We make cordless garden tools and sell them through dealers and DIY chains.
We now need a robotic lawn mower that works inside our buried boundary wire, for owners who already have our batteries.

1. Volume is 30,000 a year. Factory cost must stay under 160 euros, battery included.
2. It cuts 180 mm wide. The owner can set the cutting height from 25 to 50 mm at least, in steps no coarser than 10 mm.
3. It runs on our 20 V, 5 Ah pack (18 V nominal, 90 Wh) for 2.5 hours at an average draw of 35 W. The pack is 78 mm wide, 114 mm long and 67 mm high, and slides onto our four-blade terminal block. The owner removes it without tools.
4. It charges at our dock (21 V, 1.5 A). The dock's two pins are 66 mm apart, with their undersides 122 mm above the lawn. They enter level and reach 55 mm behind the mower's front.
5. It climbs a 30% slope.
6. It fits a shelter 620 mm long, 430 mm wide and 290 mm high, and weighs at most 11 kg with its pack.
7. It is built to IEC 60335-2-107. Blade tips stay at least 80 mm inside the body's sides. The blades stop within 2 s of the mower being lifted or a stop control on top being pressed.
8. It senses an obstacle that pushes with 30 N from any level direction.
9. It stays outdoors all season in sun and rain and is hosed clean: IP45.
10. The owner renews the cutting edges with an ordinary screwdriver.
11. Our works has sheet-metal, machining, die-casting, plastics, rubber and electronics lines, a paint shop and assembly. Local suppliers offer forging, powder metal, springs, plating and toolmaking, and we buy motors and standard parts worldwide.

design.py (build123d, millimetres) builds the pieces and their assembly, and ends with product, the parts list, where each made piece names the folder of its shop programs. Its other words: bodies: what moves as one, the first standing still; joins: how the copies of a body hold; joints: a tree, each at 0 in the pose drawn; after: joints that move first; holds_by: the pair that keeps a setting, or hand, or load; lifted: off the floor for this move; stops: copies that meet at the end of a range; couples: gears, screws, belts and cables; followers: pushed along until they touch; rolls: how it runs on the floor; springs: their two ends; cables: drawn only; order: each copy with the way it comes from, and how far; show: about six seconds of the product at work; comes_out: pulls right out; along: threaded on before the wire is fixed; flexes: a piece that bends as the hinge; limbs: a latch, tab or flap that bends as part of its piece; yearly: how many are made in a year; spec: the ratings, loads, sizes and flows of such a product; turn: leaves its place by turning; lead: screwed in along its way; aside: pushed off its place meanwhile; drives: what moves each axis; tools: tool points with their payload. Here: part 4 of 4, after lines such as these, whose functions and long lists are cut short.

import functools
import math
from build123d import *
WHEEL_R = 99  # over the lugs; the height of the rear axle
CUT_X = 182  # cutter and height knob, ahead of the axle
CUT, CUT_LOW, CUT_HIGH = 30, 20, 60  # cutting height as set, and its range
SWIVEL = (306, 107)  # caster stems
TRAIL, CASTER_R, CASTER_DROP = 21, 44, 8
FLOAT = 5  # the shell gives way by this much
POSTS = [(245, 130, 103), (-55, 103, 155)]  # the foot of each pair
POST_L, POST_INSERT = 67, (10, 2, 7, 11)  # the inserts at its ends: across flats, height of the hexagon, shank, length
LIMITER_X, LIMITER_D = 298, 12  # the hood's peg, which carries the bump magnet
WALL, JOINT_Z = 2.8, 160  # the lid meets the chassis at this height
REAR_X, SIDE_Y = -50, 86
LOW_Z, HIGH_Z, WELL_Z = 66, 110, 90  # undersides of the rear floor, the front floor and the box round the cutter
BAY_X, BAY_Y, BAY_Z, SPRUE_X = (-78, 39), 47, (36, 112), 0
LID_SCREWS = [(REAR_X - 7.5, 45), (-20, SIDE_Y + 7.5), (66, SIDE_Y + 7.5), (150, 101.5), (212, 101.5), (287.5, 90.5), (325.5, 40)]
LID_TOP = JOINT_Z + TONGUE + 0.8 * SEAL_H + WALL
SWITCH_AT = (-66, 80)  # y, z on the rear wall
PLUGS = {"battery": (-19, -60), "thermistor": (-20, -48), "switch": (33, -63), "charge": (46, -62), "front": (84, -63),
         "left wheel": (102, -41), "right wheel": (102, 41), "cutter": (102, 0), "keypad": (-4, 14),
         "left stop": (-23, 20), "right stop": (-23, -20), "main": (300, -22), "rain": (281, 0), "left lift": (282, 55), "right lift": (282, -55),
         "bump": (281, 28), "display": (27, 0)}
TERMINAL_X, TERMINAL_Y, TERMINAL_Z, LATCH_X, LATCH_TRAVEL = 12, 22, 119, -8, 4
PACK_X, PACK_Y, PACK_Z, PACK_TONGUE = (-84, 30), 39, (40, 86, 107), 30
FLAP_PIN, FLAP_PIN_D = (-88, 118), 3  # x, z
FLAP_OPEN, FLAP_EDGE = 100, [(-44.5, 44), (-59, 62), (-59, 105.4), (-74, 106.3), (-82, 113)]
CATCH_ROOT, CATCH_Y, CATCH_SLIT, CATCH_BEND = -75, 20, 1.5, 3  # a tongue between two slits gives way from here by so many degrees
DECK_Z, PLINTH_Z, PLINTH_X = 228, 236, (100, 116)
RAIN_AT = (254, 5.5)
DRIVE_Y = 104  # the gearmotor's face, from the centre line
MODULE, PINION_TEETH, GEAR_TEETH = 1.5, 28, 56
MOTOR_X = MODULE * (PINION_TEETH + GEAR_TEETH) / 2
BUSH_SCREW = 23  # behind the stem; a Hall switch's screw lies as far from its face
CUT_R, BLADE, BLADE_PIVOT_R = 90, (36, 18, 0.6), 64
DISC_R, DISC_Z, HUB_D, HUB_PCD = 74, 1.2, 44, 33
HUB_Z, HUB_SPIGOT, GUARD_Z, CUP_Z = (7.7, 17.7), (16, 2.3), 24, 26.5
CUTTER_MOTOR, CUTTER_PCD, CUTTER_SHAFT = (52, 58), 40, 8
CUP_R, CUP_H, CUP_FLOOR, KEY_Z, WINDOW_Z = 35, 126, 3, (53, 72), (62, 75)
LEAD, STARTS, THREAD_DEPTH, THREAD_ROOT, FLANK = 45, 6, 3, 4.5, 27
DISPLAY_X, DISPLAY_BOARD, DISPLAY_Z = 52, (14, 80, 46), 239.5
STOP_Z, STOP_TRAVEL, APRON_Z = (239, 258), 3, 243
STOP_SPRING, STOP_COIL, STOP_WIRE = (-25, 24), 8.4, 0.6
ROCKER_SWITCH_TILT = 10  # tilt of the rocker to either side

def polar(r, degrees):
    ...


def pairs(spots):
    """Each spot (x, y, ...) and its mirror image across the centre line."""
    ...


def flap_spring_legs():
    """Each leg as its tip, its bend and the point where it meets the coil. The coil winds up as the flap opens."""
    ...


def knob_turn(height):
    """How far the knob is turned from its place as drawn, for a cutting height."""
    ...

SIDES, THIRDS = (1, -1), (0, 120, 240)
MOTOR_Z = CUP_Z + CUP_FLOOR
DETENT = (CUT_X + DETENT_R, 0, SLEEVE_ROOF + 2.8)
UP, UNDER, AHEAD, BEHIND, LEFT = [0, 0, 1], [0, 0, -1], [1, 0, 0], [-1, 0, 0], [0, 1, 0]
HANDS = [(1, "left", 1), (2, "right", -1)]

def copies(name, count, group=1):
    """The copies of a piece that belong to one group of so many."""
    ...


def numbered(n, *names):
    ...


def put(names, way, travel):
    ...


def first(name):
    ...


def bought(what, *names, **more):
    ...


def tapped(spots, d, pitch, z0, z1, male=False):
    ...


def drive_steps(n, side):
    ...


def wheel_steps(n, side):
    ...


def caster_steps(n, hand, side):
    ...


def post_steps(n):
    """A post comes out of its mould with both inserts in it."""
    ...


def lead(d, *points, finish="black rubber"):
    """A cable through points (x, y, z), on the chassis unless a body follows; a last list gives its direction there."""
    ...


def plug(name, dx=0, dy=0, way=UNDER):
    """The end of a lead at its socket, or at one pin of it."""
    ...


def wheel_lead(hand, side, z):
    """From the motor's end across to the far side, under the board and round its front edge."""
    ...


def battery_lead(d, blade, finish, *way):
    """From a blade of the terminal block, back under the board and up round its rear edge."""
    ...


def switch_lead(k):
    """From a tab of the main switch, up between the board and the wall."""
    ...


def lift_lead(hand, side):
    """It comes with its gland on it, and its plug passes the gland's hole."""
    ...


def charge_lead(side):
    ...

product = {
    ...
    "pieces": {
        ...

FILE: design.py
        **bought("hexagon-head brass insert M5 x 11, knurled shank 7, for moulding in", "Post insert", material="brass", finish="brass", grams=2.5,
                 threads=tapped([(0, 0)], 5, 0.8, 0, POST_INSERT[3])),
        **bought("bonded seal M4, 4.5 x 7 x 1, stainless and nitrile", "Case screw seal", "Electrode seal", material="stainless steel",
                 finish="stainless steel", grams=0.15),
        **bought("knurled hinge pin 3 x 120, stainless steel", "Flap pin", material="stainless steel", finish="stainless steel", grams=6.7),
        **bought("INSERT M4x6", "Blade insert"),
        **bought("pan head shoulder screw M4 x 5.5, shoulder 5 x 1.2, stainless", "Blade screw", material="stainless steel", finish="stainless steel",
                 grams=1.6, threads=tapped([(0, 0)], 4, 0.7, -DISC_Z, -DISC_Z - 5.5, True)),
        **bought("large or penny washer M5, 20 x 1.2, zinc steel", "Wheel washer", material="mild steel", finish="zinc steel", grams=2.7),
        **bought("large or penny washer ISO7093 M3.5, 11 x 0.8, zinc steel", "Bush washer", material="mild steel", finish="zinc steel", grams=0.5),
        **bought("push-on lock washer 8 mm, toothed, stainless", "Push-on washer", "Stem washer", material="stainless spring steel",
                 finish="stainless steel", grams=0.5),
        **bought("ISO4026 M5x16", "Set screw"),
        **bought("ISO10642 M4x12", "End screw"),  # the centre plate covers its head, so it can't back out
        **bought("ISO4032 M4", "Electrode nut", finish="stainless steel"),
        **bought("ISO7045 M4x10", "Rain electrode", finish="stainless steel"),
        **bought("ISO7045 M4x8", "Gearmotor screw", "Cutter motor screw"),
        **bought("ISO7045 M4x10", "Guard screw"),
        **bought("ISO7045 M4x12", "Disc screw", finish="blackened steel"),
        **bought("ISO7045 M5x10", "Wheel screw", "Shell screw"),
        **bought("ISO7045 M5x12", "Post screw", finish="zinc steel"),
        **bought("TAPPING 2.2x6.5", "Display screw"),
        **bought("TAPPING 2.9x9.5", "Terminal screw", "Board screw", "Lift sensor screw", "Stop sensor screw", "Bump sensor screw", "Ring screw",
                 "Contact screw"),
        **bought("TAPPING 2.9x9.5", "Caster screw", finish="blackened steel"),
        **bought("TAPPING 3.5x9.5", "Rear rim screw", finish="blackened steel"),
        **bought("TAPPING 3.5x13", "Cover screw", "Bush screw", "Knob screw", "Keypad screw", "Hood screw", "Rim screw", "Nose screw", "Block screw",
                 finish="blackened steel"),
        **bought("TAPPING 4.2x13", "Lid screw"),
        **bought("TAPPING 4.2x16", "Case screw", finish="zinc steel"),
    },
    "bodies": {
        "chassis": ["Chassis-1"],
        **{f"{hand} wheel": numbered(n, "Axle", "Wheel gear", "Gear pin", "Wheel pin", "Wheel", "Tyre", "Wheel washer", "Wheel screw", "Wheel cap")
           + copies("Bearing inner ring", 2, n) for n, hand, _ in HANDS},
        **{f"{hand} pinion": numbered(n, "Gearmotor shaft", "Pinion") for n, hand, _ in HANDS},
        **{f"{hand} caster": [f"{hand.title()} caster rod-1", *numbered(n, "Stem cap", "Lift magnet", "Push-on washer", "Stem washer")]
           for n, hand, _ in HANDS},
        **{f"{hand} roller": numbered(n, "Caster wheel", "Caster cover") + copies("Caster screw", 3, n) for n, hand, _ in HANDS},
        "carriage": numbered(1, "Motor cup", "Cutter seal", "Cutter motor", "Guard") + copies("Cutter motor screw", 3) + copies("Guard screw", 3)
        + copies("Motor O-ring", 6),
        "disc": numbered(1, "Cutter shaft", "Hub", "Set screw", "End screw", "Disc", "Centre plate") + copies("Disc screw", 3) + copies("Blade insert", 3)
        + copies("Blade screw", 3),
        **{f"blade {n}": [f"Blade-{n}"] for n in (1, 2, 3)},
        "knob": numbered(1, "Height sleeve", "Knob", "Knob screw", "Knob disc"),
        "detent": ["Detent ball-1"],
        "shell": numbered(1, "Shell", "Hood", "Badge", "Bump magnet", "Rim", "Nose", "Charging block") + copies("Hood screw", 6)
        + copies("Rim screw", 4)
        + copies("Shell screw", 4) + copies("Post insert", 8)[1::2]
        + [c for name in ("Rear rim screw", "Nose screw", "Block screw", "Charging contact", "Contact screw") for c in copies(name, 2)],
        "stop button": ["Stop button-1", *copies("Stop magnet", 2)],
        "flap": ["Battery flap-1"],
        "battery": ["Battery-1"],
        "latch": ["Battery latch-1"],
        "rocker": ["Switch rocker-1"],
    },
    "joins": [
        # The flat and the cross pins carry the torque; retaining compound and the press fits only keep the parts in place. The gears run in grease
        *[[f"{a}-{n}", f"{b}-{n}", how] for n in (1, 2) for a, b, how in [
            ("Pinion", "Gearmotor shaft", "glue"), ("Wheel gear", "Axle", "glue"), ("Gear pin", "Axle", "press"), ("Axle seal", "Gear cover", "press"),
            ("Tyre", "Wheel", "press"), ("Wheel cap", "Wheel", "snap")]],
        # The outer rings slip into their seats, where the wave washer loads them
        *[[f"Bearing inner ring-{k}", f"Axle-{n}", "press"] for n in (1, 2) for k in (2 * n - 1, 2 * n)],
        *[[c, f"{hand.title()} caster rod-1", "press"] for n, hand, _ in HANDS for c in numbered(n, "Stem cap", "Push-on washer", "Stem washer")],
        *[[c, "Stop button-1", "glue"] for c in copies("Stop magnet", 2)],
        *[[c, "Chassis-1", "press"] for c in [*copies("Vent cap", 2), "Cup wiper-1", "Flap pin-1"]],
        *[[c, "Chassis-1", "snap"] for c in [*copies("Gland", 2), "Main switch-1"]],
        *[[c, "Chassis-1", "weld"] for c in copies("Vent membrane", 2)],
        *[[c, "Lid-1", "snap"] for c in copies("Gland", 2, 2)], ["Lid seal-1", "Lid-1", "press"],
        *[[c, "Disc-1", "press"] for c in copies("Blade insert", 3)],  # knurled, and melted in with a hot tip
        *[[f"Post insert-{k}", f"Shell post-{(k + 1) // 2}", "overmould"] for k in (1, 2, 3, 5, 7)],
        ["Detent-1", "Lid-1", "press"], ["Cutter seal-1", "Motor cup-1", "press"], ["Bump magnet-1", "Hood-1", "glue"],
        ["Badge-1", "Hood-1", "glue"], ["Knob disc-1", "Knob-1", "glue"], ["Keypad overlay-1", "Keypad housing-1", "glue"],
        ["Display window-1", "Keypad housing-1", "glue"],
    ],
    "joints": [
        *[{"name": f"{hand} wheel", "type": "hinge", "on": "chassis", "moves": f"{hand} wheel", "at": [0, side * DRIVE_Y, WHEEL_R], "axis": [0, 1, 0]}
          for _, hand, side in HANDS],
        *[{"name": f"{hand} pinion", "type": "hinge", "on": "chassis", "moves": f"{hand} pinion", "at": [MOTOR_X, side * DRIVE_Y, WHEEL_R],
           "axis": [0, 1, 0]} for _, hand, side in HANDS],
        *[{"name": f"{hand} caster", "type": "turn-slide", "on": "chassis", "moves": f"{hand} caster", "at": [SWIVEL[0], side * SWIVEL[1], HIGH_Z],
           "axis": UP,
           "range": {"slide": [-CASTER_DROP, 0], "turn": [-180, 180]}, "holds_by": "load", "lifted": True} for _, hand, side in HANDS],
        *[{"name": f"{hand} roller", "type": "hinge", "on": f"{hand} caster", "moves": f"{hand} roller",
           "at": [SWIVEL[0] - TRAIL, side * SWIVEL[1], CASTER_R], "axis": [0, 1, 0]} for _, hand, side in HANDS],
        {"name": "height", "type": "hinge", "on": "chassis", "moves": "knob", "at": [CUT_X, 0, DECK_Z], "axis": UP,
         "range": [knob_turn(CUT_HIGH), knob_turn(CUT_LOW)], "holds_by": ["Detent ball-1", "Height sleeve-1"]},
        {"name": "lift", "type": "slide", "on": "chassis", "moves": "carriage", "at": [CUT_X, 0, HIGH_Z], "axis": UP,
         "range": [CUT_LOW - CUT, CUT_HIGH - CUT]},
        {"name": "detent", "type": "slide", "on": "chassis", "moves": "detent", "at": list(DETENT), "axis": UP, "range": [0, 1]},
        {"name": "cutter", "type": "hinge", "on": "carriage", "moves": "disc", "at": [CUT_X, 0, CUT + MOTOR_Z], "axis": UP},
        *[{"name": f"blade {n + 1}", "type": "hinge", "on": "disc", "moves": f"blade {n + 1}", "at": [CUT_X + x, y, CUT], "axis": UP}
          for n, (x, y) in enumerate(polar(BLADE_PIVOT_R, a) for a in THIRDS)],
        # The shell gives way as far in every level direction, up to the three round limiters; only fore and aft is listed
        {"name": "bump", "type": "slide", "on": "chassis", "moves": "shell", "at": [*POSTS[0][:2], POSTS[0][2] + POST_L / 2], "axis": AHEAD,
         "range": [-FLOAT, FLOAT], "flexes": "Shell post-1"},
        {"name": "stop", "type": "slide", "on": "chassis", "moves": "stop button", "at": [STOP_SPRING[0], 0, APRON_Z], "axis": UNDER,
         "range": [0, STOP_TRAVEL]},
        {"name": "flap", "type": "hinge", "on": "chassis", "moves": "flap", "at": [FLAP_PIN[0], 0, FLAP_PIN[1]], "axis": [0, 1, 0],
         "range": [0, FLAP_OPEN], "after": {"catch": CATCH_BEND}, "holds_by": ["Battery flap-1", "Chassis-1"]},
        {"name": "battery", "type": "slide", "on": "chassis", "moves": "battery", "at": [0, 0, PACK_Z[0]], "axis": BEHIND,
         "range": [0, PACK_X[1] - BAY_X[0]], "comes_out": True,
         "after": {"flap": FLAP_OPEN, "latch": LATCH_TRAVEL}, "holds_by": ["Battery latch-1", "Chassis-1"]},
        {"name": "latch", "type": "slide", "on": "battery", "moves": "latch", "at": [LATCH_X, 0, PACK_Z[1]], "axis": UNDER,
         "range": [0, LATCH_TRAVEL], "holds_by": ["Battery latch-1", "Battery-1"]},
        {"name": "main switch", "type": "hinge", "on": "chassis", "moves": "rocker", "at": [REAR_X + 1.7, *SWITCH_AT], "axis": UNDER,
         "range": [0, 2 * ROCKER_SWITCH_TILT], "holds_by": ["Switch rocker-1", "Main switch-1"]},
    ],

    "limbs": [{"name": "catch", "of": "Battery flap-1", "box": [[CATCH_ROOT, -CATCH_Y - 0.5, BAY_Z[0] - 5], [FLAP_EDGE[0][0] + 1, CATCH_Y + 0.5, BAY_Z[0]]],
               "at": [CATCH_ROOT, 0, BAY_Z[0] - 2], "axis": [0, 1, 0], "range": [0, CATCH_BEND]}],
    "stops": [
        *[{"joint": "height", "at": knob_turn(h), "between": ["Height sleeve-1", "Lid-1"]} for h in (CUT_LOW, CUT_HIGH)],
        *[{"joint": "bump", "at": at, "between": ["Hood-1", "Lid-1"]} for at in (-FLOAT, FLOAT)],
        {"joint": "stop", "at": 0, "between": ["Stop button-1", "Keypad housing-1"]},
        {"joint": "stop", "at": STOP_TRAVEL, "between": ["Stop button-1", "Lid-1"]},
        {"joint": "flap", "at": 0, "between": ["Battery flap-1", "Chassis-1"]},
        *[{"joint": f"{hand} caster.slide", "at": at, "between": pair} for n, hand, _ in HANDS
          for at, pair in ((0, [f"Stem cap-{n}", "Chassis-1"]), (-CASTER_DROP, numbered(n, "Stem washer", "Caster bush")))],
    ],
    "couples": [
        *[{"follows": f"{hand} pinion", "drive": f"{hand} wheel", "ratio": -GEAR_TEETH / PINION_TEETH, "between": numbered(n, "Pinion", "Wheel gear")}
          for n, hand, _ in HANDS],
        {"follows": "lift", "drive": "height", "ratio": -LEAD / 360, "between": ["Motor cup-1", "Height sleeve-1"], "starts": STARTS},
    ],
    "followers": [{"joint": "detent", "between": ["Detent ball-1", "Height sleeve-1"], "toward": -1}],
    "springs": [
        *[{"copy": c, "from": ["chassis", [x, y, PLINTH_Z]], "to": ["stop button", [x, y, STOP_Z[1] - 2]]}
          for c, (x, y) in zip(copies("Stop spring", 2), pairs([STOP_SPRING]))],
        *[{"copy": c, "from": ["chassis", [x, y, z]], "to": ["shell", [x, y, z + POST_L]]}
          for c, (x, y, z) in zip(copies("Shell post", 4), pairs(POSTS))],
        {"copy": "Flap spring-1", "from": ["chassis", list(flap_spring_legs()[1][0])], "to": ["flap", list(flap_spring_legs()[0][0])]},
    ],
    "drives": [
        *[{"joint": f"{hand} wheel", "by": numbered(n, "Gearmotor", "Gearmotor shaft"), "rated": 3.4, "peak": 11.8, "speed": 180}
          for n, hand, _ in HANDS],
        {"joint": "cutter", "by": ["Cutter motor-1", "Cutter shaft-1"], "rated": 0.2, "peak": 0.4, "speed": 2800 * 6},
    ],
    # Rails
    #   20 V, 16 A at most: battery (own fuse and protection) - terminal block - 2.5 mm2 leads - XT60 plug - 20 A blade fuse - power transistor - bridges;
    #     the transistor conducts only with the main switch on, the controller awake and the charge switch off; the pack's thermistor has a third wire
    #   20 V, 0.2 A: blade fuse - 1 A fuse - main switch - 5 V converter, which the dock feeds too; the controller switches it off before the pack is flat
    #   21 V, 1.5 A: dock - two contacts - 1 mm2 leads - 3 A fuse, charge switch and diode on the main board - blade fuse - battery
    #   5 V, 0.5 A: TPS5430, for the motors' Hall sensors and the keypad; 3.3 V, 0.2 A: AMS1117, for controller, radio, tilt sensor, front board, lift, stop and bump sensors
    # Loads and inputs
    #   wheel motors, 1.3 A, 4.5 A peak: one L6234 each, held to that by a comparator; cutter motor, 3 A, 6 A peak: three BTN8982; each by an 8-core lead with its Hall signals
    #   stop button: two Hall switches, whose leads go to AND gates that switch the wheel bridges off and short the cutter motor, which brakes it
    #   lift: two Hall switches, by way of the front board; both casters down for 0.1 s brake the cutter by the same gates, one for 2 s by the controller
    #   boundary wire coils, bump sensor and rain electrodes: front board, 9-core lead; keys and display: display board, 6-core lead
    "cables": [
        # Each lead ends in a keyed plug, a push-on receptacle or a ring lug; these are left out
        wheel_lead("left", 1, WHEEL_R + 12), wheel_lead("right", -1, WHEEL_R + 5),
        lead(5, (CUT_X, 14, CUT + MOTOR_Z + CUTTER_MOTOR[1] + 2.5, "carriage"), (CUT_X, CUP_R - 2, CUT + CUP_Z + sum(WINDOW_Z) / 2, "carriage", LEFT),
             (CUT_X, 52, CUT + CUP_Z + sum(WINDOW_Z) / 2, "carriage", LEFT),
             (162, 78, 133, "carriage"), (128, 52, 160), (114, 20, 174), (102, 0, 148, UNDER), plug("cutter")),
        battery_lead(3.4, 0, "red rubber", (-22, -15, 123), (-35, -33, 130), (-36, -44, 160), (-25, -53, 182), (-15.4, -60, 160, UNDER), plug("battery", 3.6)),
        battery_lead(3.4, 3, "black rubber", (-26, 5, 123), (-41, -26, 128), (-41, -47, 152), (-32, -56, 172), (-22.6, -60, 156, UNDER), plug("battery", -3.6)),
        battery_lead(1.4, 1, "white rubber", (-20, -5, 124), (-34, -14, 130), (-31, -32, 148), (-21, -48, 142, UNDER), plug("thermistor", -1)),
        switch_lead(0), switch_lead(1),
        *[charge_lead(side) for side in SIDES],
        lead(4.5, plug("main", way=UP), (285, -25, 162.5), (250, -52, 156), (200, -68, 150), (140, -66, 154), (102, -63, 158),
             (*PLUGS["front"], 140, UNDER), plug("front"), finish="grey rubber"),
        # The leads to the lid lie in loops, so that it lifts by a hand's width before they are unplugged
        lead(4, (*PLUGS["display"], DISPLAY_Z - 0.2, UNDER), (*PLUGS["display"], 220, UNDER), (52, -22, 198), (92, -28, 194), (108, 2, 198),
             (80, 30, 194), (30, 26, 182), (*PLUGS["keypad"], 146, UNDER), plug("keypad"), finish="grey rubber"),
        *[lead(2.5, (STOP_SPRING[0], side * (STOP_SPRING[1] - 3.5), PLINTH_Z - 4, [0, -side, 0]), (STOP_SPRING[0], side * 10, 220, UNDER),
               (-14, side * 32, 204), (22, side * 50, 208), (50, side * 52, 194),
               (28, side * 52, 174), (-12, side * 42, 168), (*PLUGS[f"{hand} stop"], 144, UNDER), plug(f"{hand} stop")) for _, hand, side in HANDS],
        *[lift_lead(hand, side) for _, hand, side in HANDS],
        *[lead(1.4, (RAIN_AT[0] + 2, side * RAIN_AT[1], LID_TOP - WALL - 4.2, AHEAD), (266, side * 7, 150), (260, side * 20, 130),
               (244, side * 20, 124), (240, side * 12, 140), (256, side * 2, 150),
               (274, side, 160), (PLUGS["rain"][0], side, 154, UNDER), plug("rain", 0, side), finish="blue rubber") for side in SIDES],
        lead(2.5, (LIMITER_X, BUSH_SCREW + 3.5, LID_TOP - WALL - 1.5, LEFT), (289, 38, 162), (268, 45, 150), (252, 46, 130), (236, 43, 142),
             (250, 36, 157), (270, 29, 162), (*PLUGS["bump"], 152, UNDER), plug("bump")),
    ],
    "tools": [{"on": "Disc-1", "at": [CUT_X, 0, CUT], "payload_kg": 0}],
    "rolls": {"along": AHEAD, "wheels": [[f"{hand} {kind}", f"{piece}-{n}"] for n, hand, _ in HANDS
            for kind, piece in (("wheel", "Tyre"), ("roller", "Caster wheel"))]},
    "order": [
        {"group": "chassis", "steps": [
            first("Chassis-1"), put(copies("Gland", 2), UNDER, 12), put(copies("Vent membrane", 2), UNDER, 12), put(copies("Vent cap", 2), UNDER, 12),
            put("Cup wiper-1", UNDER, 10),
            put(["Main switch-1", "Switch rocker-1"], BEHIND, 26),
            put("Terminal gasket-1", UP, 50), put("Battery terminal-1", UP, 70), put(copies("Terminal screw", 2), UP, 56),
            *drive_steps(1, 1), *drive_steps(2, -1), *caster_steps(*HANDS[0]), *caster_steps(*HANDS[1]),
            {"group": "cutter", "steps": [first("Motor cup-1"), put("Cutter seal-1", UP, 136), put(copies("Motor O-ring", 6), UP, 128),
                                          put(["Cutter motor-1", "Cutter shaft-1"], UP, 150), put(copies("Cutter motor screw", 3), UNDER, 18),
                                          {**put("Height sleeve-1", UP, 26), "lead": LEAD, "at": [CUT_X, 0, 0]}]},
            put("@cutter", UP, 132), put(["Main board-1", "Front board-1"], UP, 40), put(copies("Board screw", 10), UP, 44),
            {"group": "keypad", "steps": [first("Keypad housing-1"), put("Display window-1", UP, 4), put("Keypad overlay-1", UP, 4),
                                          put("Display board-1", UNDER, 10), put(copies("Display screw", 4), UNDER, 12),
                                          {"group": "button", "steps": [first("Stop button-1"), put(copies("Stop magnet", 2), UNDER, 6)]},
                                          put("@button", UNDER, 24)]},
            {"group": "lid", "steps": [first("Lid-1"), put("Lid seal-1", UNDER, 10), put(copies("Gland", 2, 2), UP, 12),
                                       put(copies("Lift sensor", 2), UNDER, 10), put(copies("Lift sensor screw", 2), UNDER, 14),
                                       put(copies("Electrode seal", 2), UP, 6),
                                       put(copies("Rain electrode", 2), UP, 14), put(copies("Electrode nut", 2), UNDER, 10),
                                       put("Bump sensor-1", UNDER, 10), put("Bump sensor screw-1", UNDER, 14),
                                       put(copies("Stop sensor", 2), UNDER, 78), put(copies("Stop sensor screw", 2), UNDER, 84),
                                       put(["Detent-1", "Detent ball-1"], UNDER, 72),
                                       put(copies("Stop spring", 2), UP, 10), put("Keypad gasket-1", UP, 4),
                                       put("@keypad", UP, 24), put(copies("Keypad screw", 4), UP, 26), put("Scale ring-1", UP, 10),
                                       put(copies("Ring screw", 3), UP, 18)]},
            put("@lid", UP, 86), put(copies("Lid screw", 2 * len(LID_SCREWS)), UP, 20), put("Knob O-ring-1", UP, 16), put("Knob-1", UP, 16),
            put("Knob screw-1", UP, 26), put("Knob disc-1", UP, 4),
            put("Guard-1", UNDER, 30), put(copies("Guard screw", 3), UNDER, 30), put("Hub-1", UNDER, 16), put("End screw-1", UNDER, 16),
            put("Set screw-1", BEHIND, 22),
            {"group": "disc", "steps": [first("Disc-1"), put(copies("Blade insert", 3), UNDER, 8), put(copies("Blade", 3), UNDER, 4),
                                        put(copies("Blade screw", 3), UNDER, 10)]},
            put("@disc", UNDER, 28), put("Centre plate-1", UNDER, 8), put(copies("Disc screw", 3), UNDER, 18)]},
        # The pack slides in from behind, last of all, and its ramp presses the latch down; here the chassis slides over it
        {"put": ["Battery-1", "Battery latch-1"]}, {**put("@chassis", AHEAD, 126), "aside": {"Battery latch-1": [0, 0, -LATCH_TRAVEL]}},
        {"group": "flap", "steps": [first("Battery flap-1"), put("Flap spring-1", [0, -1, 0], 14)]},
        put("@flap", BEHIND, 54), put("Flap pin-1", [0, -1, 0], 122),
        *wheel_steps(1, 1), *wheel_steps(2, -1),
        {"group": "hood", "steps": [first("Hood-1"), put("Badge-1", UP, 4), put("Bump magnet-1", UNDER, 8)]},
        {"group": "shell", "steps": [first("Shell-1"), *[step for n in range(1, 5) for step in post_steps(n)], put(copies("Shell screw", 4), UP, 30),
                                     put("Rim-1", UP, 30), put(copies("Rear rim screw", 2) + copies("Rim screw", 4), UNDER, 20), put("@hood", UP, 70),
                                     put(copies("Hood screw", 6), UNDER, 20),
                                     put("Nose-1", UNDER, 104), put(copies("Nose screw", 2), UNDER, 20)]},
        put("@shell", UP, 215), put(copies("Post screw", 2, 2), UNDER, 20),
        # The casters are swung aside for the two front screws, which then go straight in
        *[{"put": [f"Post screw-{n}"], "path": [[0, 0, -14], [0, side * 14, 0], [0, 0, -90]]} for n, _, side in HANDS],
        {"group": "block", "steps": [first("Charging block-1"), put(copies("Charging contact", 2), UP, 22), put(copies("Contact screw", 2), UP, 32)]},
        put("@block", UNDER, 120), put(copies("Block screw", 2), UNDER, 130),
    ],
    "show": [
        {"move": {"height": knob_turn(CUT_HIGH)}, "seconds": 1},
        {"move": {"height": knob_turn(40)}, "seconds": 0.7},
        {"move": {"roll": 500, "cutter": 2880}, "seconds": 2.2, "steady": True},
        {"move": {"bump": -FLOAT}, "seconds": 0.3},
        {"move": {"roll": 200, "cutter": 4680, "bump": 0, "left caster.turn": 180, "right caster.turn": -180}, "seconds": 1.5, "steady": True},
        {"move": {"stop": STOP_TRAVEL}, "seconds": 0.3},
    ],
    "spec": {"size": [546, 385, 258], "grams": 9500, "volts": 20, "watts": 35, "ip": 45, "run_hours": 2.5},
}
